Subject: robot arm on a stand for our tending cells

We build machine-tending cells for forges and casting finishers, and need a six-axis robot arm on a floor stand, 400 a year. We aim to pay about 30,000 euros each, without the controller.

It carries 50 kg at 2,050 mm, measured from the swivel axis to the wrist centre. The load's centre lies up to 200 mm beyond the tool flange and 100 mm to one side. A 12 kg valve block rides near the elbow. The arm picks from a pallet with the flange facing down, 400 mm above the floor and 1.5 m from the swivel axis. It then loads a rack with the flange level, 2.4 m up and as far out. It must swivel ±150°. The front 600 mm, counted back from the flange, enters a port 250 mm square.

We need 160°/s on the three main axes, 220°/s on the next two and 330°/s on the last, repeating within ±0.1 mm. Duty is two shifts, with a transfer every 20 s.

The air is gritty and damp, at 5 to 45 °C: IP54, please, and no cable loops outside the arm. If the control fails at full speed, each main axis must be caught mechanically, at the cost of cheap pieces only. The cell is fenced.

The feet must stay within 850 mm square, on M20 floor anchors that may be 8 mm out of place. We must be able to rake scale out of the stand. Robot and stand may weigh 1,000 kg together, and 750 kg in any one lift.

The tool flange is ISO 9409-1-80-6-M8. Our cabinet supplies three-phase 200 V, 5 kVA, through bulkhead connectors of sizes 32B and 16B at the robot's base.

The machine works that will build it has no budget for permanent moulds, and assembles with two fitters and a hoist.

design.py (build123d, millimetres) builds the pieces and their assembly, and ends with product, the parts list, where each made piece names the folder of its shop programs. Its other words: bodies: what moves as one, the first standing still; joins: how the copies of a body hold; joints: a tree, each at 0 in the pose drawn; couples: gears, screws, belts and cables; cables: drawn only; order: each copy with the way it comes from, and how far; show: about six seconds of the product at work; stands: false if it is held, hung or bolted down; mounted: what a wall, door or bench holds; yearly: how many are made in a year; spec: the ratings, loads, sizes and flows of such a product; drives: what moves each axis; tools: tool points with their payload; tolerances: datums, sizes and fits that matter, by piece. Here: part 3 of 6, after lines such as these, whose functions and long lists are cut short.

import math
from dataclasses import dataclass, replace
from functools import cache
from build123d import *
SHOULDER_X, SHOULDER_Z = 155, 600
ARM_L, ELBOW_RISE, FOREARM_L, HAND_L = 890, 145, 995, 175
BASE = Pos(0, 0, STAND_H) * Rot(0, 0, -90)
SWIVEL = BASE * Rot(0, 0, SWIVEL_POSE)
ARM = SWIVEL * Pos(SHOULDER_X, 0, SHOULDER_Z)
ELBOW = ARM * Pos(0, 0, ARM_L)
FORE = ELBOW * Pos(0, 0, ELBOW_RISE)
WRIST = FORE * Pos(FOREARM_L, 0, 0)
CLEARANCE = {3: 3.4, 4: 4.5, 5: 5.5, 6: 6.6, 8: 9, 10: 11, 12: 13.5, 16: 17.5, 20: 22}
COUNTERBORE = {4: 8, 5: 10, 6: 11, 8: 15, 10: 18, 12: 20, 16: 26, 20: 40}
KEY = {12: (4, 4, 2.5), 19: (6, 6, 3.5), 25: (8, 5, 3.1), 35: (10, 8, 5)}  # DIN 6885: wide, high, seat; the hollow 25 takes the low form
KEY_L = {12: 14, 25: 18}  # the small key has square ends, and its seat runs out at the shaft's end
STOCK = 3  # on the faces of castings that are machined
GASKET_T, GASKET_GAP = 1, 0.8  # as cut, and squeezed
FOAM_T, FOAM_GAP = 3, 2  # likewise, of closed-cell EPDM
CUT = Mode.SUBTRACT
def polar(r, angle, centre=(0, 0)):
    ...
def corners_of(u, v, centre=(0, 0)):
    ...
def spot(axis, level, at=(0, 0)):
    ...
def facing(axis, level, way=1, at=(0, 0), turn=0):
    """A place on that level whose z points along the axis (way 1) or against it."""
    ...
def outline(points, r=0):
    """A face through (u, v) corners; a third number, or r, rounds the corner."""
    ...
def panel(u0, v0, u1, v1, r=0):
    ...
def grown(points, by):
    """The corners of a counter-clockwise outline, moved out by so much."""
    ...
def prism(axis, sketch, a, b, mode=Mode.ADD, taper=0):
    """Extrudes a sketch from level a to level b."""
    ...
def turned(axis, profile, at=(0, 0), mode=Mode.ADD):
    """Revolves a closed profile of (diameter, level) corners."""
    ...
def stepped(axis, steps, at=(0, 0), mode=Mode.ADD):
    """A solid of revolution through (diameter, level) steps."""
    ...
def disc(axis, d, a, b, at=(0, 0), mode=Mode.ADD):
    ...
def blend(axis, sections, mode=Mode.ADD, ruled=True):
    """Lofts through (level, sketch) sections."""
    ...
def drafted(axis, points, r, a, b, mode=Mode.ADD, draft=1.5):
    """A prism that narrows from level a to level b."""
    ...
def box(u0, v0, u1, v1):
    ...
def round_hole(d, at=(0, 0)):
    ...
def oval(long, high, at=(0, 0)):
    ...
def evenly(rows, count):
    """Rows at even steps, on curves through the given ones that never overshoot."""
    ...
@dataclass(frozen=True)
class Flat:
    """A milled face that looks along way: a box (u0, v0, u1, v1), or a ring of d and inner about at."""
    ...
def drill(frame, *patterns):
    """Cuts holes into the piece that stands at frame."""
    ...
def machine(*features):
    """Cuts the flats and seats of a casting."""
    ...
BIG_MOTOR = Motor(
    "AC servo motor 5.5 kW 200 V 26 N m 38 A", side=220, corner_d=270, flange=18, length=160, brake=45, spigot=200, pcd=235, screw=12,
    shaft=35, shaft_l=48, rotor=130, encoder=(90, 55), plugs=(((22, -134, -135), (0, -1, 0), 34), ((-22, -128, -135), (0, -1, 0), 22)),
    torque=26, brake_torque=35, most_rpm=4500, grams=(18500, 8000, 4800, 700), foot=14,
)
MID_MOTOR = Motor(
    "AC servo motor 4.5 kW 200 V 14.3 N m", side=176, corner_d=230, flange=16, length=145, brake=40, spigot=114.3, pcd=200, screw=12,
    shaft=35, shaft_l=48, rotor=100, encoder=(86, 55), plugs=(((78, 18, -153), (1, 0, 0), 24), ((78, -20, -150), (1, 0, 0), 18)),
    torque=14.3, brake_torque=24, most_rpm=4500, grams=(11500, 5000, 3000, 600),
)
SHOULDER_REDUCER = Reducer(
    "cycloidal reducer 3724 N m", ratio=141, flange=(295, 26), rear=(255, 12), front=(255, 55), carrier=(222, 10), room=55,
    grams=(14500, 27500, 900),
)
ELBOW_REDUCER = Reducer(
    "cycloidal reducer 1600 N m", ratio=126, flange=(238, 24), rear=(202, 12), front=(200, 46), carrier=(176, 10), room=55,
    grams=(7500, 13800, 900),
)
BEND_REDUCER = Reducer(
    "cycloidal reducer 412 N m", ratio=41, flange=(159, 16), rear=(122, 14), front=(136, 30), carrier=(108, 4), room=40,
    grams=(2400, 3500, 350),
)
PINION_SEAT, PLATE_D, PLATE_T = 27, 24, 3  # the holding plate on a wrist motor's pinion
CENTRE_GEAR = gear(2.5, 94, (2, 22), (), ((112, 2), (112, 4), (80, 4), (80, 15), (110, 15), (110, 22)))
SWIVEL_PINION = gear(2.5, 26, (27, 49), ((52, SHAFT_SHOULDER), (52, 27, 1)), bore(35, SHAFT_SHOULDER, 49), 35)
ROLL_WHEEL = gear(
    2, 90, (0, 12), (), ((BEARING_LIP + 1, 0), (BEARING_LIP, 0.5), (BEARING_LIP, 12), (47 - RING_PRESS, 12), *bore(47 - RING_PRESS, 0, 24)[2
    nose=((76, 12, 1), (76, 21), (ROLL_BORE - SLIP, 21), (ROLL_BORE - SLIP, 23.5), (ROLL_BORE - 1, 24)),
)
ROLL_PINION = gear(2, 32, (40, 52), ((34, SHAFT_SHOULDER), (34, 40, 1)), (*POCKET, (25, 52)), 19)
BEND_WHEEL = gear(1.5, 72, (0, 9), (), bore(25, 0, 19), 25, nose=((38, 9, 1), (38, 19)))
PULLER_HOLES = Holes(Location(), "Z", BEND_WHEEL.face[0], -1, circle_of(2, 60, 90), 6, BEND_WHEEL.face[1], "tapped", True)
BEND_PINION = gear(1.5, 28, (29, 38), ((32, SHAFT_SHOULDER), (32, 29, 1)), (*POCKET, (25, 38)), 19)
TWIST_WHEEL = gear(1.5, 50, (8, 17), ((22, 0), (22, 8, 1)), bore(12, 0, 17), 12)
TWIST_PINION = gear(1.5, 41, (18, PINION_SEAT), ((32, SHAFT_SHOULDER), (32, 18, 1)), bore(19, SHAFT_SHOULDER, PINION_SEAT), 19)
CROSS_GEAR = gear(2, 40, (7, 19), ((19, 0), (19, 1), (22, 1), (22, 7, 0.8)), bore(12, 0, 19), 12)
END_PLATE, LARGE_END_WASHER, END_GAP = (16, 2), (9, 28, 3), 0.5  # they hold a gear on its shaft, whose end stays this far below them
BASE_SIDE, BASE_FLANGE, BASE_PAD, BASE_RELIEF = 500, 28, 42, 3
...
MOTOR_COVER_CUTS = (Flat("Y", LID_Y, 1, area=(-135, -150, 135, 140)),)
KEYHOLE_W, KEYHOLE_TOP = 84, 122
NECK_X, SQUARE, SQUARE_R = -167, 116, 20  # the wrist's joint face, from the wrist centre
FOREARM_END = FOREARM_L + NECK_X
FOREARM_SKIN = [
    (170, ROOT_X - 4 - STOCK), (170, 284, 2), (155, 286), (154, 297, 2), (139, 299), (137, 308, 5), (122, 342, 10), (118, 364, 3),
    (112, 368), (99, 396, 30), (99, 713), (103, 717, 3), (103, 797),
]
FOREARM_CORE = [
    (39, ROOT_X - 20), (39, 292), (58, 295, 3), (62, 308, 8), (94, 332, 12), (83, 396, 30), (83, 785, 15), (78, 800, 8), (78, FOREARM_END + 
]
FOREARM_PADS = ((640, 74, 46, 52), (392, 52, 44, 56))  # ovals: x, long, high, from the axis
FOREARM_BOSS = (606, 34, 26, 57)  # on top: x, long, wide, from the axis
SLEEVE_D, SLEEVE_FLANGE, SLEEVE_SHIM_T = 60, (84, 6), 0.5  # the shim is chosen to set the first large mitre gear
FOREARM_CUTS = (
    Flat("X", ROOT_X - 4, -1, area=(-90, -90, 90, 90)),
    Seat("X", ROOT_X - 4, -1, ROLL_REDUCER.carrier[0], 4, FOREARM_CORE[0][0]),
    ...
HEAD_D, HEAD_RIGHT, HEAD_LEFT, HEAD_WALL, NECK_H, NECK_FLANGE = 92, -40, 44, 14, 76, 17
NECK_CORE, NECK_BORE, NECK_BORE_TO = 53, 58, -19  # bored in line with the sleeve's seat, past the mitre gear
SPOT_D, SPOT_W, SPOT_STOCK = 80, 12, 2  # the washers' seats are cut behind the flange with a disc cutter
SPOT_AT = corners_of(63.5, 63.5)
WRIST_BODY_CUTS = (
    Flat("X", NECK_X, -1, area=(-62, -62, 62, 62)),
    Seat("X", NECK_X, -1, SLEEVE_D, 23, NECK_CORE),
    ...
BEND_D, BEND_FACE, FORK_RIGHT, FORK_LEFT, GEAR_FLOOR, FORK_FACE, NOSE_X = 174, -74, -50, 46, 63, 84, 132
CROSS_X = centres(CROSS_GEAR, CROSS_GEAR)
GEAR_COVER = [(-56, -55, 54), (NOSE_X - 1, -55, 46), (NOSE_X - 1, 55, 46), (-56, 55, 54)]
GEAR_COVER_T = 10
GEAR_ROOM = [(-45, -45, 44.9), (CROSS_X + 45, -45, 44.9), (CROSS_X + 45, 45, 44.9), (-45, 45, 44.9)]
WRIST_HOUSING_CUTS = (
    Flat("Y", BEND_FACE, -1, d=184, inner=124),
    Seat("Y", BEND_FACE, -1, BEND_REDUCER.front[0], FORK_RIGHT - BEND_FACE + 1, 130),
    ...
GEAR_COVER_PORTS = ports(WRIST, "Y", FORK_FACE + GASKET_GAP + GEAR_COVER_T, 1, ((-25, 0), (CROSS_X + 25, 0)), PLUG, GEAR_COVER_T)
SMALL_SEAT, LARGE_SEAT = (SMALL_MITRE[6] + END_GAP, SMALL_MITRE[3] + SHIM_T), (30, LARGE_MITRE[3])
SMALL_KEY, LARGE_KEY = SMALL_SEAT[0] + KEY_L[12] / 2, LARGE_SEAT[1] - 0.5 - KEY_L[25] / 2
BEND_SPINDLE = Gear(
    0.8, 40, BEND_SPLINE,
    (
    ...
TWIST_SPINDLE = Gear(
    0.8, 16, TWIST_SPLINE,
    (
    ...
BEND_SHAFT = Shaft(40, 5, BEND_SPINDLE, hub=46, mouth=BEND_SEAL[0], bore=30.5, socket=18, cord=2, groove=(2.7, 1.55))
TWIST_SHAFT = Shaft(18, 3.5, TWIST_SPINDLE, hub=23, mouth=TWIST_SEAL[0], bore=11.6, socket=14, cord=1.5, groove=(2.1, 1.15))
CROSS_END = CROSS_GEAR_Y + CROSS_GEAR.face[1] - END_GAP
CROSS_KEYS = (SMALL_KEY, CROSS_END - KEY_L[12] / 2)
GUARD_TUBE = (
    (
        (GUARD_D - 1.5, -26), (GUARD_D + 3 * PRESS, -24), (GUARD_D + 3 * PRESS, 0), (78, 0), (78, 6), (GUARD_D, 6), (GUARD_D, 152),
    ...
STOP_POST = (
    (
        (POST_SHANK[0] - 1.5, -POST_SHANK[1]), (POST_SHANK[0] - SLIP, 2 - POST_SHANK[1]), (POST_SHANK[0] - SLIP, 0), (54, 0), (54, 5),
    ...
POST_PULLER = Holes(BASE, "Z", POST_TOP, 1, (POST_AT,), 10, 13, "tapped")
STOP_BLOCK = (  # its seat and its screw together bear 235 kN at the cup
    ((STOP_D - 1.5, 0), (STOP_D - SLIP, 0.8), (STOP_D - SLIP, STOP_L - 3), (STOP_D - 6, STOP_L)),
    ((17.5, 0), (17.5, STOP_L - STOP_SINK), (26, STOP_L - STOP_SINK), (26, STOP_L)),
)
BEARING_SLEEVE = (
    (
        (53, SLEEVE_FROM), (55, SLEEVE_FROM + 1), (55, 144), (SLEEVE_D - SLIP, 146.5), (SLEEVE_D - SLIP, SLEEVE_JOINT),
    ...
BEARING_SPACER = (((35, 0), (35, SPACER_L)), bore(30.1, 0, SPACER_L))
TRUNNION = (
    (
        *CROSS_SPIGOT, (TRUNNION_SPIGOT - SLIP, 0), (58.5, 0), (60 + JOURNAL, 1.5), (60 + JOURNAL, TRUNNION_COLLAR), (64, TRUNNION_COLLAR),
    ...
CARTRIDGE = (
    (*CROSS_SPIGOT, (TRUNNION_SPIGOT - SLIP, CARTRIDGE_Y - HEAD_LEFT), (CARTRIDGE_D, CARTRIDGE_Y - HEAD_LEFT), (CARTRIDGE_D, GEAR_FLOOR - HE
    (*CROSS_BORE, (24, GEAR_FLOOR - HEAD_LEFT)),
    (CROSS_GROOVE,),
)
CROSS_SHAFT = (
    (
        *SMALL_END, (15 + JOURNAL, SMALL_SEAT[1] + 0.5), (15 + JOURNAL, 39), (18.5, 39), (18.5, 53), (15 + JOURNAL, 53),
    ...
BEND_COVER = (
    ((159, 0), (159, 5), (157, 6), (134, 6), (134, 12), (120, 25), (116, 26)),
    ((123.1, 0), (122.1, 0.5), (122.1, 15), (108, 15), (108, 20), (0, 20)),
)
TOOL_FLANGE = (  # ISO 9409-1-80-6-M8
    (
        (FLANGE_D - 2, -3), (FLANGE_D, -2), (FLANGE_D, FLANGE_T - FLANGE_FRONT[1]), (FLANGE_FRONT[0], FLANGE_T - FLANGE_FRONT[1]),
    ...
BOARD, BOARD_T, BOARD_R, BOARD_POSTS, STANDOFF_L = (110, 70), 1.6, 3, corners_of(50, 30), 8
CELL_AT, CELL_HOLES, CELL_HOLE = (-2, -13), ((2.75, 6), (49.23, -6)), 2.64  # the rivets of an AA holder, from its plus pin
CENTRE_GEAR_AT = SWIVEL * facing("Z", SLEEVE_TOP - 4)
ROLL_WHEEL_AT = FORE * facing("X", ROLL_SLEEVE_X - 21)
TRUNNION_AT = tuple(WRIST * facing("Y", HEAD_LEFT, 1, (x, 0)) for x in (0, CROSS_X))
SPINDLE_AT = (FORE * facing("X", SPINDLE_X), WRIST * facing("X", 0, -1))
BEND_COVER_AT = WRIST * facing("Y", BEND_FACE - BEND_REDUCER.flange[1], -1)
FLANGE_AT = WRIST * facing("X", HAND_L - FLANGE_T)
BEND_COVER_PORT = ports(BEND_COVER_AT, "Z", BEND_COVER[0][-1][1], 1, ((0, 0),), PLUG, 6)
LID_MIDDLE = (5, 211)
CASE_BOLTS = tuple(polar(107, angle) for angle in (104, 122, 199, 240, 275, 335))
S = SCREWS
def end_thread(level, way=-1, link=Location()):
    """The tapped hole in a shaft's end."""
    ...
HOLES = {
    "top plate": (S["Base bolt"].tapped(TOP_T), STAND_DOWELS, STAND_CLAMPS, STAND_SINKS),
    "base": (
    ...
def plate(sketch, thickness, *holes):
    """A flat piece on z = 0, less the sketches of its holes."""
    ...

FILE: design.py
# ================================================================ base and axis 1
@cache
def base_casting():
    half = BASE_SIDE / 2
    corner = [(half - 3, 112), (half - 3, half - 3), (112, half - 3), (142, 142)]
    with BuildPart() as part:
        drafted("Z", corners_of(half, half), 30, BASE_RELIEF, BASE_FLANGE, draft=2)
        with BuildPart(mode=Mode.PRIVATE) as foot:
            blend("Z", [(z, outline(grown(corner, -by), 16)) for z, by in ((-STOCK, 7), (BASE_RELIEF + 1, 6), (BASE_PAD, 9))])
        with PolarLocations(0, 4):
            add(foot.part)
        with BuildPart(mode=Mode.PRIVATE) as side_pad:
            wide, high, proud = SIDE_PAD
            drafted("Z", box(half - 10, -wide / 2, half + proud, wide / 2), 2, BASE_RELIEF, BASE_RELIEF + high, draft=2)
        with PolarLocations(0, 3, -90, 270):
            add(side_pad.part)
        stepped(
            "Z",
            [
                (392, BASE_FLANGE - 1), (392, BASE_FLANGE + 0.5), (376, BASE_FLANGE + 2, 6), (366, 172, 3), (355, 177),
                (353, BASE_TOP + STOCK),
            ],
        )
        blend(
            "X",
            [
                (
                    x,
                    outline(
                        [(-DUCT_W / 2, BASE_RELIEF), (DUCT_W / 2, BASE_RELIEF), (DUCT_W / 2 - 3, DUCT_H, 14), (3 - DUCT_W / 2, DUCT_H, 14)]
                    ),
                )
                for x in (DUCT_END, -120)
            ],
        )
        stepped("Z", [(88, DUCT_H - 30), (88, DUCT_H + 1), (80, DUCT_H + 3, 4), (78, BASE_TOP + STOCK)], POST_AT)
        drafted("Z", box(DUCT_RIB[0], -DUCT_W / 2 - 8, DUCT_RIB[1], DUCT_W / 2 + 8), 3, BASE_FLANGE - 1, DUCT_H - 14)
        for angle in BARREL_RIBS:
            blend("Z", [(z, Rot(0, 0, angle) * panel(170, -half, out, half, 3)) for z, half, out in ((BASE_FLANGE - 1, 11, 200), (168, 7.5, 188))])
        pad = lambda by: Rot(0, 0, ZERO_ANGLE) * panel(170, by - ZERO_PAD[1] / 2, ZERO_PAD[0] - by, ZERO_PAD[1] / 2 - by, 3)
        blend("Z", [(BASE_DECK + 2, pad(0)), (BASE_TOP + STOCK, pad(1))])
        stepped("Z", [(346, -10), (340, BASE_DECK, 14), (GUARD_D - 2 * STOCK, BASE_DECK), (GUARD_D - 2 * STOCK, BASE_TOP + 10)], mode=CUT)
        prism("X", panel(-80, 20, 80, 156, 16), DUCT_END - 1, -100, CUT)
        stepped("Z", [(POST_BOSS_D - 2, BASE_TOP - POST_SHANK[1] + 1, 3), (POST_BOSS_D, BASE_DECK + 2)], POST_AT)
        prism("X", panel(EARTH_AT[0] - 10, EARTH_AT[1] - 10, EARTH_AT[0] + 10, BASE_DECK + 6, 5), LUG_X, LUG_X + 20)
    return part.part


def make_base():
    with BuildPart() as part:
        add(base_casting())
        machine(*BASE_CUTS, *DOWEL_LEAD_INS)
        drill(BASE, *HOLES["base"])
    return part.part


def hat(wide, long, deep, ear, t):
    """A box's floor on z = 0 with two walls and their ears, open upward; bends have a radius of one thickness."""
    x = wide / 2
    half = [(x, 0, 2 * t), (x, deep - t, t), (x + ear, deep - t), (x + ear, deep), (x - t, deep, 2 * t), (x - t, t, t)]
    with BuildPart() as part:
        prism("Y", outline([*half, *((-p[0], *p[1:]) for p in reversed(half))]), t - long / 2, long / 2 - t)
    return part.part


def box_end(wide, long, deep, ear, t):
    """It is flush with the ears, and stands two thicknesses proud of walls and floor for the weld."""
    x, lip = wide / 2 + 2 * t, 2 * t
    return plate(outline([(-x, -lip, lip), (x, -lip, lip), (x, deep), (-x, deep)]), t)


def box_ends_at(frame, wide, long, deep, ear, t):
    return [frame * facing("Y", level, -1) for level in (long / 2, t - long / 2)]


def box_cover(wide, long, deep, ear, t):
    """The outline of what shuts a box."""
    return centred(wide + 2 * ear, long + 2 * GASKET_RIM[0], 4)


def ear_holes(screws, frame):
    return [round_hole(CLEARANCE[screws.size], (mouth.position.X, mouth.position.Y)) for mouth in screws.clear().mouths(frame)]


def box_gasket(sizes, screws, frame):
    wide, long, _, _, t = sizes
    return plate(box_cover(*sizes), FOAM_T, centred(wide - 4 * t, long - 2 * GASKET_RIM[1], 4), *ear_holes(screws, frame))


def centred(wide, long, r, at=(0, 0)):
    return outline(corners_of(wide / 2, long / 2, at), r)


def socket_holes():
    return [centred(*hole, 3, at) for at, _, hole, *_ in (POWER_SOCKET, SIGNAL_SOCKET)]


def make_connector_box():
    with BuildPart() as part:
        add(hat(*CONNECTOR_BOX))
        for hole in socket_holes():
            prism("Z", hole, 0, CONNECTOR_BOX[4], CUT)
        drill(CONNECTOR, *HOLES["connector box"])
    return part.part


def make_connector_box_end():
    return box_end(*CONNECTOR_BOX)


def make_connector_box_gasket():
    return box_gasket(CONNECTOR_BOX, S["Connector box screw, thread lock"], CONNECTOR)


def make_gland_plate():
    screws = ear_holes(S["Connector box screw, thread lock"], CONNECTOR)
    return plate(box_cover(*CONNECTOR_BOX), GLAND_T, *(centred(*GLAND, 8, at) for at in GLAND_AT), *screws)


def lathe_work(outside, inside, grooves=()):
    """A turned piece along z."""
    with BuildPart() as part:
        back = [*reversed(inside)] if inside else [(0, outside[0][1])]
        turned("Z", [*outside, *([] if inside and inside[-1][0] else [(0, outside[-1][1])]), *back])
        for g in grooves:
            turned("Z", box(g.floor, g.start, g.seat + math.copysign(1, g.seat - g.floor), g.end), mode=CUT)
    return part.part


def make_guard_tube():
    return lathe_work(*GUARD_TUBE)


def make_stop_post():
    with BuildPart() as part:
        add(lathe_work(*STOP_POST))
        drill(BASE * Pos(*POST_AT, BASE_TOP), POST_PULLER)
    return part.part


def half_tooth(g, r, play):
    """Half the angle that an involute tooth takes at this radius."""
    pitch = g.module * g.teeth / 2
    roll = lambda r: math.tan(a := math.acos(min(1, pitch * math.cos(math.radians(20)) / r))) - a
    return math.degrees((math.pi * g.module - 2 * play) / (4 * pitch) + roll(pitch) - roll(r))


def involute(g, radii=()):
    """The outline of a spur gear, with its first tooth along x. radii: of the root, the joints between a flank's arcs, and the tip."""
    pitch = g.module * g.teeth / 2
    root, *joints, tip = radii or (pitch - 1.25 * g.module, pitch + g.module)
    edges, low = [], max(pitch * math.cos(math.radians(20)), root)
    for k in range(g.teeth):
        at = lambda r, side, step=0: polar(r, 360 * (k + step) / g.teeth + side * half_tooth(g, r, g.play))
        for side in (-1, 1):
            for a, b in zip((low, *joints), (*joints, tip)):
                edges.append(Edge.make_three_point_arc(at(a, side), at((a + b) / 2, side), at(b, side)))
            if low > root:
                edges.append(Edge.make_line(at(root, side), at(low, side)))
        edges.append(Edge.make_three_point_arc(at(tip, -1), at(tip, 0), at(tip, 1)))
        edges.append(Edge.make_three_point_arc(at(root, 1), at(root, 0, 0.5), at(root, -1, 1)))
    return Face(Wire(edges))


def keyway(shaft):
    """A hub's keyway, along x."""
    wide, high, deep = KEY[shaft]
    return panel(0, -wide / 2, shaft / 2 + high - deep + 0.3, wide / 2)


def spur_gear(g):
    with BuildPart() as part:
        add(lathe_work(g.outside, g.inside, g.grooves))
        with BuildPart(mode=Mode.PRIVATE) as gaps:
            disc("Z", g.module * (g.teeth + 4), g.face[0] - 1, g.face[1] + 1)
            prism("Z", involute(g), g.face[0] - 1, g.face[1] + 1, CUT)
        add(gaps.part, mode=CUT)
        if g.shaft:
            prism("Z", keyway(g.shaft), g.outside[0][1], g.outside[-1][1], CUT)
    return part.part


def make_centre_gear():
    with BuildPart() as part:
        add(spur_gear(CENTRE_GEAR))
        drill(CENTRE_GEAR_AT, S["Centre gear screw"].clear())
    return part.part


def make_swivel_pinion():
    return spur_gear(SWIVEL_PINION)


def make_large_holding_plate():
    return plate(round_hole(46), PLATE_T, round_hole(CLEARANCE[8]))


# ================================================================ swivel frame
def bulkhead(level, reducer, motor, at):
    """The cored steps between a reducer's flange at level and its motor."""
    cored, spigot = reducer.rear[0] - 2 * STOCK, math.floor(motor.spigot) - 2 * STOCK
    steps = [
        (cored, level + 5), (cored, level - 15), (cored - 60, level - 15), (cored - 80, level - 24), (62, level - 24), (62, level - 40),
        (spigot, level - 40), (spigot, level - MOTOR_SETBACK - 5),
    ]
    stepped("Y", steps, at, CUT)


def post_slot():
    angle, long, wide = POST_SLOT
    return [polar(v, angle + 90, polar(u, angle)) for u, v in corners_of(wide / 2, long / 2, (-POST_AT[0], 0))]


@cache
def swivel_casting():
    ring_face, seat = SHOULDER_Y - STOCK, SHOULDER_Y - MOTOR_SETBACK
    wall = [
        (WALL_REAR, DECK_Z - 5), (WALL_FRONT, DECK_Z - 5), (WALL_FRONT, 462, 70), (280, 520), (SHOULDER_X, SHOULDER_Z), (WALL_REAR, 540),
    ]
    with BuildPart() as part:
        # platform, with pads for the fork-lift brackets and the dog's lug
        stepped("Z", [(PLATFORM_D, SKIRT_Z, 3), (PLATFORM_D - 2, 316, 6), (PLATFORM_D - 40, DECK_Z, 10)])
        for x, y in FORK_PADS:
            side, (corner, *others) = math.copysign(1, y), corners_of(26, 31, (x, FORK_PAD_Z))
            relief = FORK_PAD_RELIEF if (x, y) == FORK_PADS[0] else FORK_PAD_R
            prism("Y", outline([(*corner, relief), *others], FORK_PAD_R), y - side * 45, side * FORK_PAD_Y)
        for side in (1, -1):
            prism(
                "X",
                outline(
                    [
                        (side * 170, 286), (side * 242, 286, 6), (side * 242, 303, 3), (side * 234, 307), (side * 234, 320),
                        (side * 250, 324, 3), (side * 250, DECK_Z, 5), (side * 170, DECK_Z),
                    ]
                ),
                -104, 104,
            )
        for at in EYE_HOLES.points:
            disc("Z", 35, 300, DECK_Z, at)
        prism("Z", panel(200, -24, 262, 24, 8), SKIRT_Z, 330)
        # motor pad and wall
        prism("Z", outline(HOOD, 30), 330, PAD_Z + STOCK)
        for at in HOOD_EARS:
            disc("Z", 26, 330, PAD_Z + STOCK, at)
        prism("Y", outline(wall), DRUM_RIGHT + 2, ring_face)
        prism("Y", outline(WALL_RIB, 3), ring_face - 1, ring_face + 8)
        prism("Z", outline([(100, DRUM_RIGHT + 2), (WALL_FRONT, DRUM_RIGHT + 2, 4), (WALL_FRONT, -60), (100, -60)]), 330, DECK_Z)
        # drum, ring and stops
        stepped(
            "Y",
            [
                (DRUM_D - 2, DRUM_RIGHT, 4), (DRUM_D + 2, RING_RIGHT - 3, 3), (RING_D, RING_RIGHT, 3), (RING_D, ring_face, 3),
                (300, ring_face), (298, SHOULDER_Y + STOCK),
            ],
            SHOULDER_AT,
        )
        prism(
            "Y", outline([(280, 515), (SHOULDER_X + 165, 529, 3), (SHOULDER_X + 165, SHOULDER_Z, 3), (280, 615)]), RING_RIGHT + 1,
            ring_face - 1,
        )
        prism("Y", Pos(*SHOULDER_AT) * Rot(0, 0, DRUM_PAD_ANGLE) * panel(140, -25, 167, 25, 5), RING_RIGHT - 26, RING_RIGHT + 2)
        stop = lambda x: outline([(228, 404), (x, 414), (x, 464), (233, 464)], 4)
        blend("Y", [(-83, stop(WALL_FRONT - 1)), (-16, stop(STOP_BAR_X)), (STOP_Y + 18, stop(STOP_BAR_X))])
        prism("Y", outline([(158, 322), (200, 322), (240, 404), (240, 458), (234, 458)]), ring_face - 1, STOP_Y + 17)
        half, room = STOP_COLUMN[0] / 2, STOP_D / 2 + BLOCK_ROOM
        column = prism("Y", panel(STOP_BACK, STOP_R - half, STOP_COLUMN[1], STOP_R + half, 1), ring_face - 1, STOP_Y + half, Mode.PRIVATE)
        add(FRONT_STOP * column)
        add(FRONT_STOP * prism("Y", panel(0, STOP_R - room, STOP_BACK, STOP_R + room), STOP_Y - room, STOP_Y + room, Mode.PRIVATE), mode=CUT)
        x, (wide, deep) = REAR_STOP[0], STOP_PILLAR
        drafted("Z", corners_of(wide / 2, deep / 2, (x, STOP_Y)), 6, DECK_Z - 5, REAR_STOP_Z, draft=0.7)
        prism("X", outline(STOP_BUTTRESS), x - half, x + half)
        # underside: the stop's track, the reducer's seat and the gear room
        with BuildPart(mode=Mode.PRIVATE) as track:
            turned(
                "Z",
                [
                    (330, SKIRT_Z - 1), (PLATFORM_D - 26, SKIRT_Z - 1), (PLATFORM_D - 28, 312, 8),
                    (PLATFORM_D - 58, DECK_Z - PLATFORM_WALL, 8), (330, DECK_Z - PLATFORM_WALL, 8),
                ],
            )
            prism("Z", panel(150, -DOG_W / 2, 240, DOG_W / 2), 260, DECK_Z, CUT)
            disc("Z", 104, POST_TOP + 4, DECK_Z, SWIVEL_MOTOR_AT, CUT)
        add(track.part, mode=CUT)
        prism("Z", outline(post_slot(), POST_SLOT[2] / 2 - 1), SKIRT_Z - 1, DECK_Z + 1, CUT)
        prism("Z", outline(SLOT_NOTCH), SLOT_SILL, DECK_Z + 1, CUT)
        stepped("Z", [(322, CASE_Z - STOCK), (324, SKIRT_Z + 1)])
        stepped("Z", [(116, DECK_Z - 1), (108, DECK_Z + 6)])
        stepped("Z", [(254, CASE_Z - 10), (254, GEAR_ROOF, 3), (78, GEAR_ROOF), (78, PAD_Z + 10)], mode=CUT)
        stepped("Z", [(108, DECK_Z + 6), (108, PAD_Z + 10)], mode=CUT)
        prism("X", panel(HARNESS_CLAMP_AT[0] - 8, DECK_Z - 2, HARNESS_CLAMP_AT[0] + 10, HARNESS_CLAMP_AT[1] + 10, 3), LUG_X, LUG_X + 22)
        stepped("Z", [(84, 301, 6), (84, 346), (108, 351), (108, PAD_Z + 10)], SWIVEL_MOTOR_AT, CUT)
        # the motor's pocket, and the room for its plugs with a window at the side and at the rear
        stepped("Y", [(DRUM_D - 20, DRUM_RIGHT - 1), (DRUM_D - 22, seat + 1, 2), (276, seat + 1), (274, seat - STOCK)], SHOULDER_AT, CUT)
        prism("Y", panel(WALL_REAR + 14, DECK_Z + 10, WALL_FRONT - 16, 500, 12), DRUM_RIGHT - 1, RING_RIGHT - 12, CUT)
        prism("Y", panel(WALL_REAR + 14, DECK_Z + 10, WALL_FRONT - 16, 432, 12), DRUM_RIGHT - 1, ring_face - 12, CUT)
        prism("X", panel(*CABLE_WINDOW), WALL_REAR - 1, WALL_REAR + 30, CUT)
        bulkhead(SHOULDER_Y, SHOULDER_REDUCER, BIG_MOTOR, SHOULDER_AT)
    return part.part


def make_swivel_frame():
    with BuildPart() as part:
        add(swivel_casting())
        machine(*SWIVEL_CUTS)
        drill(SWIVEL, *HOLES["swivel frame"])
    return part.part


HOOD_CUTS = (Flat("Z", PAD_Z, -1, area=(-265, -200, -28, 72)),)
# A slot in the front wall, open to the rim: the motor's plugs are mated first, and the hood comes down over their cables
HOOD_PORT = (-100, PAD_Z - 30, -26, 534, 16)
HOOD_PAD = (-280, 382, -69, 668, 8)


def hood_shape(wall):
    rows = ((PAD_Z - STOCK - bool(wall), 0, 30), (HOOD_TOP - 26 - wall * 0.4, 5.5, 26), (HOOD_TOP - wall, 30 - wall * 0.6, 14))
    return [(z, outline(grown(HOOD, -by - wall), r - wall)) for z, by, r in rows]


@cache
def hood_casting():
    x = BATTERY_AT[0]
    with BuildPart() as part:
        blend("Z", hood_shape(0))
        prism("Y", panel(*HOOD_PAD), BATTERY_Y, BATTERY_Y + 8)
        for u, v in S["Battery box screw, thread lock"].points:
            prism(
                "Y", panel(u - 8, v - 12, u + 30 if u < x else u + 8, v + 12, 4), BATTERY_Y + 1, BATTERY_Y + 36 if u < x else BATTERY_Y + 16,
            )
        for u, v in HOOD_EARS:
            drafted("Z", corners_of(12, 17, (u, v - math.copysign(5, v))), 9, PAD_Z - STOCK, PAD_Z + HOOD_EAR, draft=3)
        with BuildPart(mode=Mode.PRIVATE) as room:
            blend("Z", hood_shape(HOOD_WALL))
            prism("Y", panel(HOOD[0][0] + 26, HOOD_PAD[1] + 8, HOOD_PAD[2] - 6, HOOD_PAD[3] - 6, 6), BATTERY_Y + HOOD_WALL, BATTERY_Y + 20)
            for u, v in S["Battery box screw, thread lock"].points:
                disc("Y", 14, BATTERY_Y, BATTERY_Y + 16, (u, v), CUT)
        add(room.part, mode=CUT)
        prism("X", panel(*HOOD_PORT), HOOD[1][0] - 15, HOOD[1][0] + 1, CUT)
    return part.part


def make_hood():
    with BuildPart() as part:
        add(hood_casting())
        machine(*HOOD_CUTS)
        drill(SWIVEL, *HOLES["hood"])
    return part.part


STANDOFF_HOLE = 4.2
BATTERY_PORT = (60, 32, 32)  # in the box's front wall: along it, above its floor, across
BATTERY_GLAND_AT = BATTERY * facing("X", BATTERY_BOX[0] / 2, -1, BATTERY_PORT[:2])
BATTERY_HOLES = {"Signal 1": (LIGHT, 0, 3), "Swivel": (LEAD_D, -8, -5), "Shoulder": (LEAD_D, 8, -5)}


def make_battery_box():
    with BuildPart() as part:
        add(hat(*BATTERY_BOX))
        for at in BOARD_POSTS:
            disc("Z", STANDOFF_HOLE, 0, BATTERY_BOX[4], at, CUT)
        disc("X", BATTERY_PORT[2], BATTERY_BOX[0] / 2 - 5, BATTERY_BOX[0] / 2, BATTERY_PORT[:2], CUT)
        drill(BATTERY, S["Battery box screw, thread lock"].clear())
    return part.part


def make_battery_box_end():
    return box_end(*BATTERY_BOX)


def make_battery_box_gasket():
    return box_gasket(BATTERY_BOX, S["Battery box screw, thread lock"], BATTERY)


def cup_profile(c):
    """A crush cup's outside and inside, from its rim."""
    inside, hole, seat = c.d - 2 * c.wall, CLEARANCE[6], c.high - c.sink
    head = ((COUNTERBORE[6], seat), (COUNTERBORE[6], c.high)) if c.sink else ()
    return ((c.d, 0), (c.d, c.high - 0.5), (c.d - 1, c.high)), ((inside, 0), (inside, c.long), (hole, c.long), (hole, seat), *head)


def make_shoulder_crush_cup():
    return lathe_work(*cup_profile(SHOULDER_CUP))


def make_elbow_crush_cup():
    return lathe_work(*cup_profile(ELBOW_CUP))


def facet(top, crease, normal, wall):
    way = Vector(normal).normalized()
    split(bisect_by=Plane(spot("Y", top, crease) - way * wall, z_dir=way), keep=Keep.BOTTOM)


def shoulder_cover_form(wall):
    """The cover's outside, or with wall its inside; it runs on below the rim."""
    rim = SHOULDER_PLATE_Y + COVER_PLATE_T
    roof = [(SHOULDER_ROOF[-1][0], rim - 40), (SHOULDER_ROOF[0][0], rim - 40), *SHOULDER_ROOF]
    rear, (x0, z0), (x1, z1), *rest = SHOULDER_COVER
    with BuildPart() as part:
        drafted("Y", grown([rear, (x1, z0), *rest], 20 * math.tan(math.radians(COVER_DRAFT)) - wall), 0, rim - 20, rim + 90, draft=COVER_DRAFT)
        prism("Z", outline(grown(roof, -wall)), 300, 750, Mode.INTERSECT)
        facet(rim, (x0, z0), (z1 - z0, math.hypot(x1 - x0, z1 - z0) * math.tan(math.radians(SHOULDER_LEAN)), x0 - x1), wall)
        fillet([e for e in part.edges() if e.center().Y > rim - 19], COVER_R - wall)
    return part.part


def formed_cover(form, wall, rim, screws, frame):
    with BuildPart() as part:
        add(form(0))
        add(form(wall), mode=CUT)
        split(bisect_by=Plane((0, rim + COVER_GAP, 0), z_dir=(0, 1, 0)))
        drill(frame, screws.clear())
    return part.part


def make_shoulder_cover():
    return formed_cover(shoulder_cover_form, SHOULDER_SKIN, SHOULDER_PLATE_Y + COVER_PLATE_T, S["Shoulder cover screw"], SWIVEL)


SHOULDER_FOOT = (-104, 32, 218)  # from x, to x, in to y


def make_shoulder_plate():
    t, y = COVER_PLATE_T, SHOULDER_PLATE_Y
    foot = [
        (SHOULDER_FOOT[2], DECK_Z), (y + t, DECK_Z, 2 * t), (y + t, DECK_Z + 20), (y, DECK_Z + 20), (y, DECK_Z + t, t),
        (SHOULDER_FOOT[2], DECK_Z + t),
    ]
    with BuildPart() as part:
        prism("Y", outline(SHOULDER_PLATE, COVER_R), y, y + t)
        prism("X", outline(foot), *SHOULDER_FOOT[:2])
        for at, d in (*((at, PORT_D) for at in SHOULDER_PORTS), *((at, 5) for at in (*SHOULDER_POSTS, SHOULDER_CLAMP[0]))):
            disc("Y", d, y, y + t, at, CUT)
        drill(SWIVEL, S["Shoulder plate screw, thread lock"].clear())
    return part.part


# ================================================================ lower arm
def arm_section(row, wall):
    """Across the arm, as (x, y): flat at the right, crowned at the left, and widest at the parting."""
    _, heel, rear, front, left = row
    lean = math.tan(math.radians(1.5))
    down, up = (ARM_PARTING - ARM_RIGHT) * lean, (left - ARM_PARTING) * lean
    corners = [
        (heel, ARM_RIGHT, 16), (front - down, ARM_RIGHT, 14), (front, ARM_PARTING, 0), (front - up, left, 14),
        ((front + rear) / 2, left + ARM_CROWN, 500), (rear + up, left, 16), (rear, ARM_PARTING, 0),
    ]
    return outline([(x, y, r and max(r - wall, 6)) for x, y, r in grown(corners, -wall)])


def arm_beam(wall):
    """The cranked beam between the hubs, or with wall the room in it."""
    rows = evenly(ARM_ROWS, 20)
    ramp = [
        (ARM_HUBS[0][6] - 3 - wall, -200), (300, -200), (300, ARM_STEP + 1.4 * wall),
        (ARM_HUBS[0][6] - 3 - wall, ARM_STEP - 85 + 0.4 * wall),
    ]
    with BuildPart() as part:
        blend("Z", [(row[0], arm_section(row, wall)) for row in (rows[2:-2] if wall else rows)], ruled=False)
        with BuildPart(mode=Mode.PRIVATE) as relief:
            prism("X", outline(ramp), -300, 300)
        add([relief.part, Pos(0, 0, ARM_STEP_REAR[1]) * Rot(0, ARM_STEP_REAR[0], 0) * relief.part], mode=CUT)
        x, y, by = ARM_ROWS[3][3], ARM_RIGHT, 1.5 * wall
        notch = [
            (
                z + (by if k == 3 else -by if k == 0 else 0),
                [(x - a - by - 20 * 0.7, y - 20), (x + 20, y - 20), (x + 20, y + b + by + 20 / 0.7)],
            )
            for k, (z, a, b) in enumerate(ARM_NOTCH)
        ]
        blend("Z", [(z, outline(corners)) for z, corners in notch], CUT)
    return part.part


@cache
def arm_outside():
    with BuildPart() as part:
        add(arm_beam(0))
        for z, d, skirt, _, _, _, face, *_ in ARM_HUBS:
            stepped("Y", [(d - 4, skirt - (STOCK if z == 0 else 0)), (d, ARM_PARTING), (d - 2, face, 6)], (0, z))
        with BuildSketch(mode=Mode.PRIVATE) as arc:
            SlotArc(Edge.make_circle(STOP_R, start_angle=ARC_FROM, end_angle=ARC_TO), ARC_W)
        prism("Y", arc.sketch, ARC_Y, ARM_RIGHT + 9)
        drafted("Y", [(-140, 130), (-20, 130), (-20, 200), (-128, 200)], 24, ARM_PARTING, ARM_RIGHT + 3)
        for x0, x1, z0, z1, y0, y1 in ARM_PADS:
            blend("Y", [(y, outline(grown(box(x0, z0, x1, z1), -by), 4)) for y, by in ((y0, 2), (ARM_PARTING, 0), (y1, 1))])
        drafted("Y", NAME_PAD, 8, ARM_RIGHT + 2, ARM_RIGHT - 6, draft=15)
        for x, z, top in ARM_BOSSES:
            drafted("Y", corners_of(46, 22, (x + 4, z)), 14, top - 20, top, draft=18)
    return part.part


@cache
def arm_room():
    """The core: it runs from the pocket of one hub through the beam to that of the other."""
    with BuildPart() as part:
        add(arm_beam(ARM_WALL))
        for z, d, _, _, wall, *_ in ARM_HUBS:
            disc("Y", d - 10, 100, wall + 3, (0, z), CUT)
        stepped("Y", [(STOP_BOSS[0] + 2, 100), (*STOP_BOSS, 4)], (0, STOP_R), CUT)
        disc("Y", STOP_THREAD[0], 100, ARC_Y + STOP_SEAT + STOP_THREAD[1], (0, STOP_R), CUT)
        drafted("Y", corners_of(200, STOP_RIB[0] / 2 + 1, (0, STOP_R)), 0, ARM_RIGHT, STOP_RIB[1], CUT)
        for z, _, _, _, wall, pocket, face, *_ in ARM_HUBS:
            stepped("Y", [(pocket, wall, 8), (pocket + 6, face + 22)], (0, z))
    return part.part


@cache
def arm_casting():
    with BuildPart() as part:
        add(arm_outside())
        add(arm_room(), mode=CUT)
        for z, _, skirt, hollow, _, _, _, reducer, y in ARM_HUBS:
            seat, cored = y + reducer.output, reducer.carrier[0] - 100
            stepped("Y", [(hollow + 3, skirt - 10), (hollow, seat - 4, 4), (cored + 2, seat - 4), (cored, seat + HUB_SUMP, 3)], (0, z), CUT)
    return part.part


def make_lower_arm():
    with BuildPart() as part:
        add(arm_casting())
        machine(*ARM_CUTS)
        drill(ARM, *HOLES["lower arm"])
    return part.part


def make_stop_block():
    return lathe_work(*STOP_BLOCK)

# ================================================================ elbow
@cache
def elbow_casting():
    seat, w, face = ELBOW_Y - MOTOR_SETBACK, ELBOW_WALL, LID_Y - STOCK
    pad = [(y, z) for y, z, _ in MOTOR_PLATE]
    with BuildPart() as part:
        prism("Y", outline(ELBOW_SIDE), ELBOW_RIGHT - 5, ELBOW_LEFT + 5)
        prism("X", outline(ELBOW_FACE), -150, 150, Mode.INTERSECT)
        # the cable duct that bridges the arm, and the pad for the motor plate
        prism("Y", panel(78, 162, ELBOW_FRONT - 1, 289, 10), ELBOW_LEFT - 10, ELBOW_PLATE_Y)
        prism("X", outline(grown(MOTOR_PLATE, -1.5)), ELBOW_FRONT - 28, ELBOW_FRONT + STOCK)
        stepped("X", [(ELBOW_CUP.d + 6, FOLD_STOP_X, 2), (ELBOW_CUP.d + 10, 80)], FOLD_STOP_AT)
        disc("Y", ELBOW_DRUM + 8, ELBOW_Y - 2, ELBOW_LEFT + 10, mode=CUT)
        prism("Y", panel(100, -20, 150, 52), ELBOW_Y - 2, ELBOW_LEFT + 10, CUT)
        # drum, foot rib, and the pads for lid, motor cover and equipment
        stepped(
            "Y",
            [
                (ELBOW_DRUM - 3, face), (ELBOW_DRUM - 3, ELBOW_RIGHT), (ELBOW_DRUM - 1, -6), (ELBOW_DRUM - 8, -4), (ELBOW_DRUM - 8, 0),
                (ELBOW_DRUM, 3, 2), (ELBOW_DRUM, ELBOW_Y + STOCK),
            ],
        )
        prism("Y", panel(-15, -141, 15, -110, 7), face, 2)
        for at in S["Motor cover screw"].points[1:]:
            disc("Y", 24, face, ELBOW_RIGHT + 22, at)
        prism("Y", outline(grown(LID, 1), 8), face, -60)
        prism("Y", panel(-KEYHOLE_W / 2 - 8, 100, KEYHOLE_W / 2 + 8, KEYHOLE_TOP + 8, 8), face, ELBOW_RIGHT + 4)
        drafted("Z", TOP_PAD, 10, ELBOW_TOP - 4, TOP_PAD_HOLES.level, draft=8)
        # the bay of the wrist motors, open to the drum
        with BuildPart(mode=Mode.PRIVATE) as bay:
            prism("Y", outline(grown(ELBOW_SIDE, -w)), ELBOW_RIGHT, ELBOW_LEFT)
            prism("X", outline(grown(ELBOW_FACE, -w)), -150, ELBOW_FRONT - 32, Mode.INTERSECT)
            disc("Y", ELBOW_DRUM, seat + 1, ELBOW_Y, mode=CUT)
            disc("Y", ELBOW_DRUM + 8 + 2 * w, ELBOW_Y - 2 - w, ELBOW_LEFT + 10, mode=CUT)
            prism("Y", outline(grown(LID, -7), 6), ELBOW_RIGHT + 20, -70)
            prism("Y", outline(grown(LID, -16), 10), face - 1, -70)
            prism("X", outline(FRONT_WINDOW, 3), ELBOW_FRONT - 40, ELBOW_FRONT + 10)
            prism("Y", panel(ELBOW_FRONT - 32, 100, 150, 330), -150, -111, CUT)
            prism("Y", panel(LID[0][0], LID[0][1], LID[1][0], LID[0][1] + 15), -150, ELBOW_RIGHT + 14, CUT)  # keeps the lid's lower threads blind
            prism("Y", outline(ELBOW_DUCT, 10), 60, ELBOW_PLATE_Y + 1)
            prism("X", outline(HATCH, 3), ELBOW_BACK - 1, ELBOW_BACK + 20)
            prism("X", outline(HATCH_SLANT, 3), ELBOW_BACK, HATCH_FRONT)
        add(bay.part, mode=CUT)
        stepped("Y", [(ELBOW_DRUM - 17, face - 1), (ELBOW_DRUM - 18, seat + 1), (234, seat + 1), (232, seat - STOCK)], mode=CUT)
        prism("Y", panel(-KEYHOLE_W / 2 + 5, 90, KEYHOLE_W / 2 - 5, KEYHOLE_TOP + 1, 8), face - 1, ELBOW_RIGHT + 14, CUT)
        bulkhead(ELBOW_Y, ELBOW_REDUCER, MID_MOTOR, (0, 0))
    return part.part


def make_elbow_housing():
    with BuildPart() as part:
        add(elbow_casting())
        machine(*ELBOW_CUTS)
        drill(ELBOW, *HOLES["elbow housing"])
    return part.part


def motor_cover_form(wall):
    """The dome over the motor, the cap over its encoder and the hump over its plugs; with wall, the room in them."""
    top, w = LID_Y + STOCK + bool(wall), 2 * wall
    with BuildPart() as part:
        stepped("Y", [(212 - w, top), (208 - w, -166 + wall, 9 - wall), (122 - w, -170 + wall, 6), (108 - w, -286 + wall, 9 - wall)])
        hump = lambda half, high: outline([(-half, 0), (half, 0), (half, high, 12 - wall), (-half, high, 12 - wall)])
        half, high = KEYHOLE_W / 2 - wall, KEYHOLE_TOP + 6 - wall
        blend("Y", [(top, hump(half, high)), (-185, hump(half - 2, high - 4)), (-252 + wall, hump(half - 8, high - 22))])
    return part.part


@cache
def motor_cover_casting():
    with BuildPart() as part:
        stepped("Y", [(252, LID_Y + STOCK), (250, LID_Y - 8)])
        for at in S["Motor cover screw"].points:
            stepped("Y", [(25, LID_Y + STOCK), (24, LID_Y - 8)], at)
        add(motor_cover_form(0))
        add(motor_cover_form(4.5), mode=CUT)
    return part.part


def make_motor_cover():
    with BuildPart() as part:
        add(motor_cover_casting())
        machine(*MOTOR_COVER_CUTS)
        drill(ELBOW, *HOLES["motor cover"])
    return part.part


def make_lid():
    return plate(
        outline(LID, 7), LID_T, *(round_hole(CLEARANCE[5], at) for at in LID_POINTS),
        *(round_hole(STANDOFF_HOLE, (LID_MIDDLE[0] + u, LID_MIDDLE[1] + v)) for u, v in BOARD_POSTS),
    )


def make_lid_gasket():
    return plate(outline(LID, 7), GASKET_T, outline(grown(LID, -16), 10), *(round_hole(CLEARANCE[5], at) for at in LID_POINTS))


def make_rear_lid():
    t = REAR_LID_T
    inside = [(ELBOW_BACK, REAR_LID_FROM), (REAR_LID_TO, REAR_LID_FROM), (REAR_LID_TO, ELBOW_TOP), (*SLANT[1], t), (*SLANT[0], t)]
    (x0, _), _, (_, z1), *bends = grown(inside, t)
    section = [(x0, REAR_LID_FROM), inside[0], *inside[:1:-1], (REAR_LID_TO, z1), *((x, z, 2 * t) for x, z, _ in bends)]
    with BuildPart() as part:
        prism("Y", outline(section), *REAR_LID_WIDE)
        prism("X", outline(rear_lid_edge(ELBOW_TOP + 20)), ELBOW_BACK - 10, 0, Mode.INTERSECT)
        drill(ELBOW, S["Rear lid screw, thread lock"].clear(), replace(S["Rear lid top screw, thread lock"].clear(), d=REAR_LID_SLACK))
    return part.part


def rear_lid_edge(end):
    """The rear lid's corners across and along it, up to this end."""
    (a, b), (c, d), z0, z1 = REAR_LID_WIDE, REAR_LID_NARROW, REAR_LID_FROM, REAR_LID_STEP
    return [(a, z0, 5), (b, z0, 5), (b, z1, 4), (d, z1, 2), (d, end), (c, end), (c, z1, 2), (a, z1, 5)]


def elbow_cover_form(wall):
    rim, top = ELBOW_PLATE_Y + COVER_PLATE_T, ELBOW_COVER_Y - wall
    with BuildPart() as part:
        drafted("Y", grown(ELBOW_COVER, 20 * math.tan(math.radians(COVER_DRAFT)) - wall), 0, rim - 20, top, draft=COVER_DRAFT)
        for crease in ELBOW_CREASES:
            facet(ELBOW_COVER_Y, *crease, wall)
        fillet([e for e in part.edges() if e.center().Y > rim - 19], COVER_R - wall)
    return part.part


def make_elbow_cover():
    return formed_cover(elbow_cover_form, ELBOW_SKIN, ELBOW_PLATE_Y + COVER_PLATE_T, S["Elbow cover screw"], ELBOW)


def make_elbow_plate():
    holes = (
        ((0, 0), PORT_D), *((at, 5) for at in ELBOW_POSTS), *((at, CLEARANCE[6]) for at in S["Elbow plate screw, thread lock"].points),
    )
    gland = centred(*DUCT_GLAND, 8, DUCT_GLAND_AT)
    return plate(outline(ELBOW_COVER, COVER_R), COVER_PLATE_T, gland, *(round_hole(d, at) for at, d in holes))


@cache
def motor_plate_blank():
    with BuildPart() as part:
        prism("X", Pos(0, -ELBOW_RISE) * outline(MOTOR_PLATE), ELBOW_FRONT, GEARS_X)
        for seat in PLATE_CUTS[:-1]:
            disc("X", seat.cored, ELBOW_FRONT, GEARS_X, seat.at, CUT)
    return part.part


def make_motor_plate():
    with BuildPart() as part:
        add(motor_plate_blank())
        machine(*PLATE_CUTS)
        drill(FORE, *HOLES["motor plate"])
    return part.part


@cache
def gear_room():
    """The gear case's core."""
    back = GEARS_X - STOCK - 1
    with BuildPart() as part:
        for pinion, reach in (("Bend", 169), ("Twist", 169), ("Roll", GEAR_ROOM_X)):
            g = WRIST_MOTORS[pinion][1]
            d = g.module * (g.teeth + 2) + 6
            stepped("X", [(d + 2, back), (d, reach, 2)], WRIST_MOTOR_AT[pinion])
        stepped("X", [(190, back), (188, GEAR_ROOM_X, 2), (138, GEAR_ROOM_X), (138, ROLL_X + 10)])
        drafted("X", box(102, 52, 148, 118), 10, back, BUMP_X - 13, draft=3)
    return part.part


@cache
def gear_case_casting():
    back = GEARS_X - STOCK
    with BuildPart() as part:
        stepped("X", [(233, back), (232, GEARS_X + 14, 5), (208, BUMP_X - 3, 8), (191, BUMP_X), (190, ROLL_X + STOCK)])
        stepped("X", [(CASE_BULGE[0], back), (CASE_BULGE[0] - 1, GEARS_X + 15, 4)], CASE_BULGE[1])
        drafted("X", box(-GEAR_CASE_DRAIN[0].level - 0.3, -11, -100, 11), 3, back, GEARS_X + 19)
        drafted("X", box(-14, 20, 140, 173), 10, back, BUMP_X)
        step = BRIDGE_STOP_AT[1] - ELBOW_CUP.d / 2 - CUP_ROOM
        seat = BRIDGE_STOP_Z - (BRIDGE_STOP_AT[0] - back) * math.tan(math.radians(BRIDGE_DRAFT))
        bridge = [(100, BRIDGE_Z), (step - 4, BRIDGE_Z, 3), (step, seat, 3), (183, seat, 4), (183, 148), (100, 148)]
        drafted("X", bridge, 8, back, BUMP_X - 4, draft=BRIDGE_DRAFT)
        for at in CASE_BOLTS:
            prism(
                "X", Rot(0, 0, math.degrees(math.atan2(at[1], at[0]))) * panel(math.hypot(*at) - 8, -8, 135, 8, 7.5),
                GEARS_X + 12 + STOCK - 1, BUMP_X + 5, CUT, -2,
            )
        add(gear_room(), mode=CUT)
    return part.part


def make_gear_case():
    with BuildPart() as part:
        add(gear_case_casting())
        machine(*GEAR_CASE_CUTS)
        drill(FORE, *HOLES["gear case"])
    return part.part


def make_roll_wheel():
    with BuildPart() as part:
        add(spur_gear(ROLL_WHEEL))
        drill(ROLL_WHEEL_AT, S["Roll wheel screw"].clear())
    return part.part


def make_roll_pinion():
    return spur_gear(ROLL_PINION)


def make_bend_wheel():
    with BuildPart() as part:
        add(spur_gear(BEND_WHEEL))
        drill(Location(), PULLER_HOLES)
    return part.part


def make_bend_pinion():
    return spur_gear(BEND_PINION)


def make_twist_wheel():
    return spur_gear(TWIST_WHEEL)


def make_twist_pinion():
    return spur_gear(TWIST_PINION)


def make_holding_plate():
    return plate(round_hole(PLATE_D), PLATE_T, round_hole(CLEARANCE[6]))


# ================================================================ forearm
def square_flange(side, r):
    """A rounded square that is highest at the parting, y = 0."""
    h = side / 2
    return outline([(h, 1 - h, r), (h, h - 1, r), (0, h), (-h, h - 1, r), (-h, 1 - h, r), (0, -h)])


@cache
def forearm_outside():
    with BuildPart() as part:
        stepped("X", FOREARM_SKIN)
        blend(
            "X",
            [(780, square_flange(94, 44)), (799, square_flange(SQUARE, SQUARE_R)), (FOREARM_END + STOCK, square_flange(SQUARE, SQUARE_R))],
        )
        for x, long, high, out in FOREARM_PADS:
            for side in (1, -1):
                blend("Y", [(side * (out - down), oval(long + down / 2, high + down / 2, (x, 0))) for down in (16, 0)])
        x, long, wide, out = FOREARM_BOSS
        for side in (1, -1):
            drafted("Y", box(x - long / 2, out - 14, x + long / 2, out), 4, 0, side * wide / 2, draft=6)
    return part.part


@cache
def forearm_casting():
    with BuildPart() as part:
        add(forearm_outside())
        stepped("X", FOREARM_CORE, mode=CUT)
    return part.part


def make_forearm():
    with BuildPart() as part:
        add(forearm_casting())
        machine(*FOREARM_CUTS)
        drill(FORE, *HOLES["forearm"])
    return part.part


def keyseat_l(shaft):
    """From end to end of the rounds."""
    return KEY_L[shaft] + KEY[shaft][0] * (shaft == 12)


def keyseat_outline(shaft, level):
    """About that level of a shaft along z, as (y, z)."""
    wide, half = KEY[shaft][0], keyseat_l(shaft) / 2
    return panel(-wide / 2, level - half, wide / 2, level + half, wide / 2)


def keyseats(shaft, *levels):
    for level in levels:
        prism("X", keyseat_outline(shaft, level), shaft / 2 - KEY[shaft][2], shaft / 2 + 1, CUT)


def make_bend_spindle():
    with BuildPart() as part:
        add(spur_gear(BEND_SPINDLE))
        keyseats(25, LARGE_KEY)
    return part.part


def make_twist_spindle():
    with BuildPart() as part:
        add(spur_gear(TWIST_SPINDLE))
        keyseats(12, SMALL_KEY)
        drill(Location(), end_thread(SMALL_SEAT[0]))
    return part.part


def spline_bore(shaft):
    """The section that is broached through a hub: its spindle's involute teeth at their full thickness, with room over their tips."""
    g = replace(shaft.spindle, play=0)
    pitch = g.module * g.teeth / 2
    return involute(g, (shaft.bore / 2 - 0.1, pitch, pitch + 1.15 * g.module))


def spline_hub(shaft):
    with BuildPart() as part:
        add(lathe_work(*shaft.turned))
        prism("Z", spline_bore(shaft), *shaft.teeth, CUT)
    return part.part


def shaft_tube(shaft):
    return plate(round_hole(shaft.d), shaft.long, round_hole(shaft.d - 2 * shaft.wall))


def make_bend_hub():
    return spline_hub(BEND_SHAFT)


def make_twist_hub():
    return spline_hub(TWIST_SHAFT)


def make_bend_shaft():
    return shaft_tube(BEND_SHAFT)


def make_twist_shaft():
    return shaft_tube(TWIST_SHAFT)


def make_bearing_spacer():
    return lathe_work(*BEARING_SPACER)


def make_bearing_sleeve():
    with BuildPart() as part:
        add(lathe_work(*BEARING_SLEEVE))
        drill(SPINDLE_AT[1], S["Sleeve screw"].clear())
    return part.part


def make_sleeve_shim():
    holes = (round_hole(CLEARANCE[5], at) for at in S["Sleeve screw"].points)
    return plate(round_hole(SLEEVE_FLANGE[0] - 2), SLEEVE_SHIM_T, round_hole(SLEEVE_D + 0.5), *holes)


def make_end_plate():
    return plate(round_hole(END_PLATE[0]), END_PLATE[1], round_hole(CLEARANCE[4]))


# ================================================================ wrist
@cache
def wrist_body_casting():
    neck = lambda right, left, high, r: panel(right, -high / 2, left, high / 2, r)
    slim = neck(HEAD_RIGHT + 1, HEAD_LEFT - 1, NECK_H, 26)
    with BuildPart() as part:
        prism("X", square_flange(SQUARE, SQUARE_R), NECK_X - STOCK, NECK_X + NECK_FLANGE + SPOT_STOCK)
        blend("X", [(NECK_X + NECK_FLANGE - 1, neck(-46, 46, 100, 45)), (-135, neck(-44, 45, 96, 41)), (-108, slim), (0, slim)])
        stepped("Y", [(HEAD_D, HEAD_RIGHT - STOCK), (HEAD_D - 1, HEAD_LEFT + STOCK)])
        disc("X", NECK_CORE, NECK_X - 10, -5, mode=CUT)
        floor = HEAD_LEFT - HEAD_WALL
        stepped("Y", [(54, HEAD_RIGHT - 10), (54, -14), (59, -10), (59, floor, 3), (30, floor), (30, HEAD_LEFT + 10)], mode=CUT)
    return part.part


def make_wrist_body():
    with BuildPart() as part:
        add(wrist_body_casting())
        machine(*WRIST_BODY_CUTS)
        disc("X", NECK_BORE, NECK_X, NECK_BORE_TO, mode=CUT)
        for at in SPOT_AT:
            disc("X", SPOT_D, NECK_X + NECK_FLANGE, NECK_X + NECK_FLANGE + SPOT_W, at, CUT)
        drill(WRIST, *HOLES["wrist body"])
    return part.part


@cache
def wrist_housing_casting():
    front = NOSE_X + STOCK
    with BuildPart() as part:
        # the nose; its wedge lets the neck swing past
        prism("Y", outline([(51.5, 0, 20), (100, -68, 15), (front, -68), (front, 68), (100, 68, 15)]), BEND_FACE + 2, GEAR_FLOOR + 6)
        prism("X", panel(BEND_FACE + 3, -67.5, 68.5, 67.5, 44), 0, 150, Mode.INTERSECT)
        disc("Y", BEND_REDUCER.front[0] + 4, FORK_RIGHT, HEAD_RIGHT + 2, mode=CUT)
        # the ring of the reducer with its web, and the arm of the gears
        stepped("Y", [(BEND_D - 3, BEND_FACE - STOCK), (BEND_D, BEND_FACE + 4), (BEND_D, FORK_RIGHT, 4)])
        prism("Y", outline([(24, -82), (124, -46, 10), (124, 46, 10), (24, 82)]), BEND_FACE + 1, FORK_RIGHT - 1)
        prism("Y", outline(GEAR_COVER), FORK_LEFT, FORK_FACE + STOCK)
        prism("Y", outline(GEAR_ROOM), GEAR_FLOOR, FORK_FACE + 10, CUT)
        disc("Y", 130, BEND_FACE - 10, FORK_RIGHT + 1, mode=CUT)
        disc("Y", 72, FORK_LEFT - 1, FORK_FACE, mode=CUT)
        stepped("Y", [(39, -19, 6), (39, 30), (30, 30), (30, FORK_FACE)], (CROSS_X, 0), CUT)
        stepped("X", [(38, CROSS_X), (38, 98), (60, 117), (106, 117), (106, front + 5)], mode=CUT)
    return part.part


def make_wrist_housing():
    with BuildPart() as part:
        add(wrist_housing_casting())
        machine(*WRIST_HOUSING_CUTS)
        drill(WRIST, *HOLES["wrist housing"])
    return part.part


def make_trunnion():
    with BuildPart() as part:
        add(lathe_work(*TRUNNION))
        drill(TRUNNION_AT[0], S["Trunnion screw"].clear())
    return part.part


def make_cartridge():
    with BuildPart() as part:
        add(lathe_work(*CARTRIDGE))
        drill(TRUNNION_AT[1], S["Cartridge screw"].clear())
    return part.part


def make_cross_shaft():
    with BuildPart() as part:
        add(lathe_work(*CROSS_SHAFT))
        keyseats(12, *CROSS_KEYS)
        drill(Location(), end_thread(SMALL_SEAT[0]), end_thread(CROSS_END, 1))
    return part.part


def make_cross_gear():
    return spur_gear(CROSS_GEAR)


GEAR_COVER_AT = WRIST * facing("Y", FORK_FACE + GASKET_GAP + GEAR_COVER_T, -1)


def make_gear_cover():
    with BuildPart() as part:
        prism("Z", outline(GEAR_COVER), 0, GEAR_COVER_T)
        drill(GEAR_COVER_AT, S["Gear cover screw"].clear(), GEAR_COVER_PORTS)
    return part.part


def make_gear_cover_gasket():
    return plate(outline(GEAR_COVER), GASKET_T, outline(GEAR_ROOM), *(round_hole(CLEARANCE[4], at) for at in S["Gear cover screw"].points))


def make_bend_cover():
    with BuildPart() as part:
        add(lathe_work(*BEND_COVER))
        drill(BEND_COVER_AT, S["Bend case screw"].clear(), BEND_COVER_PORT)
    return part.part


def make_tool_flange():
    with BuildPart() as part:
        add(lathe_work(*TOOL_FLANGE))
        drill(FLANGE_AT, *HOLES["tool flange"])
    return part.part


def make_backup_board():
    return plate(
        outline(corners_of(BOARD[0] / 2, BOARD[1] / 2), BOARD_R), BOARD_T, *(round_hole(3.2, at) for at in BOARD_POSTS),
        *(Pos(*CELL_AT) * round_hole(CELL_HOLE, at) for at in CELL_HOLES),
    )
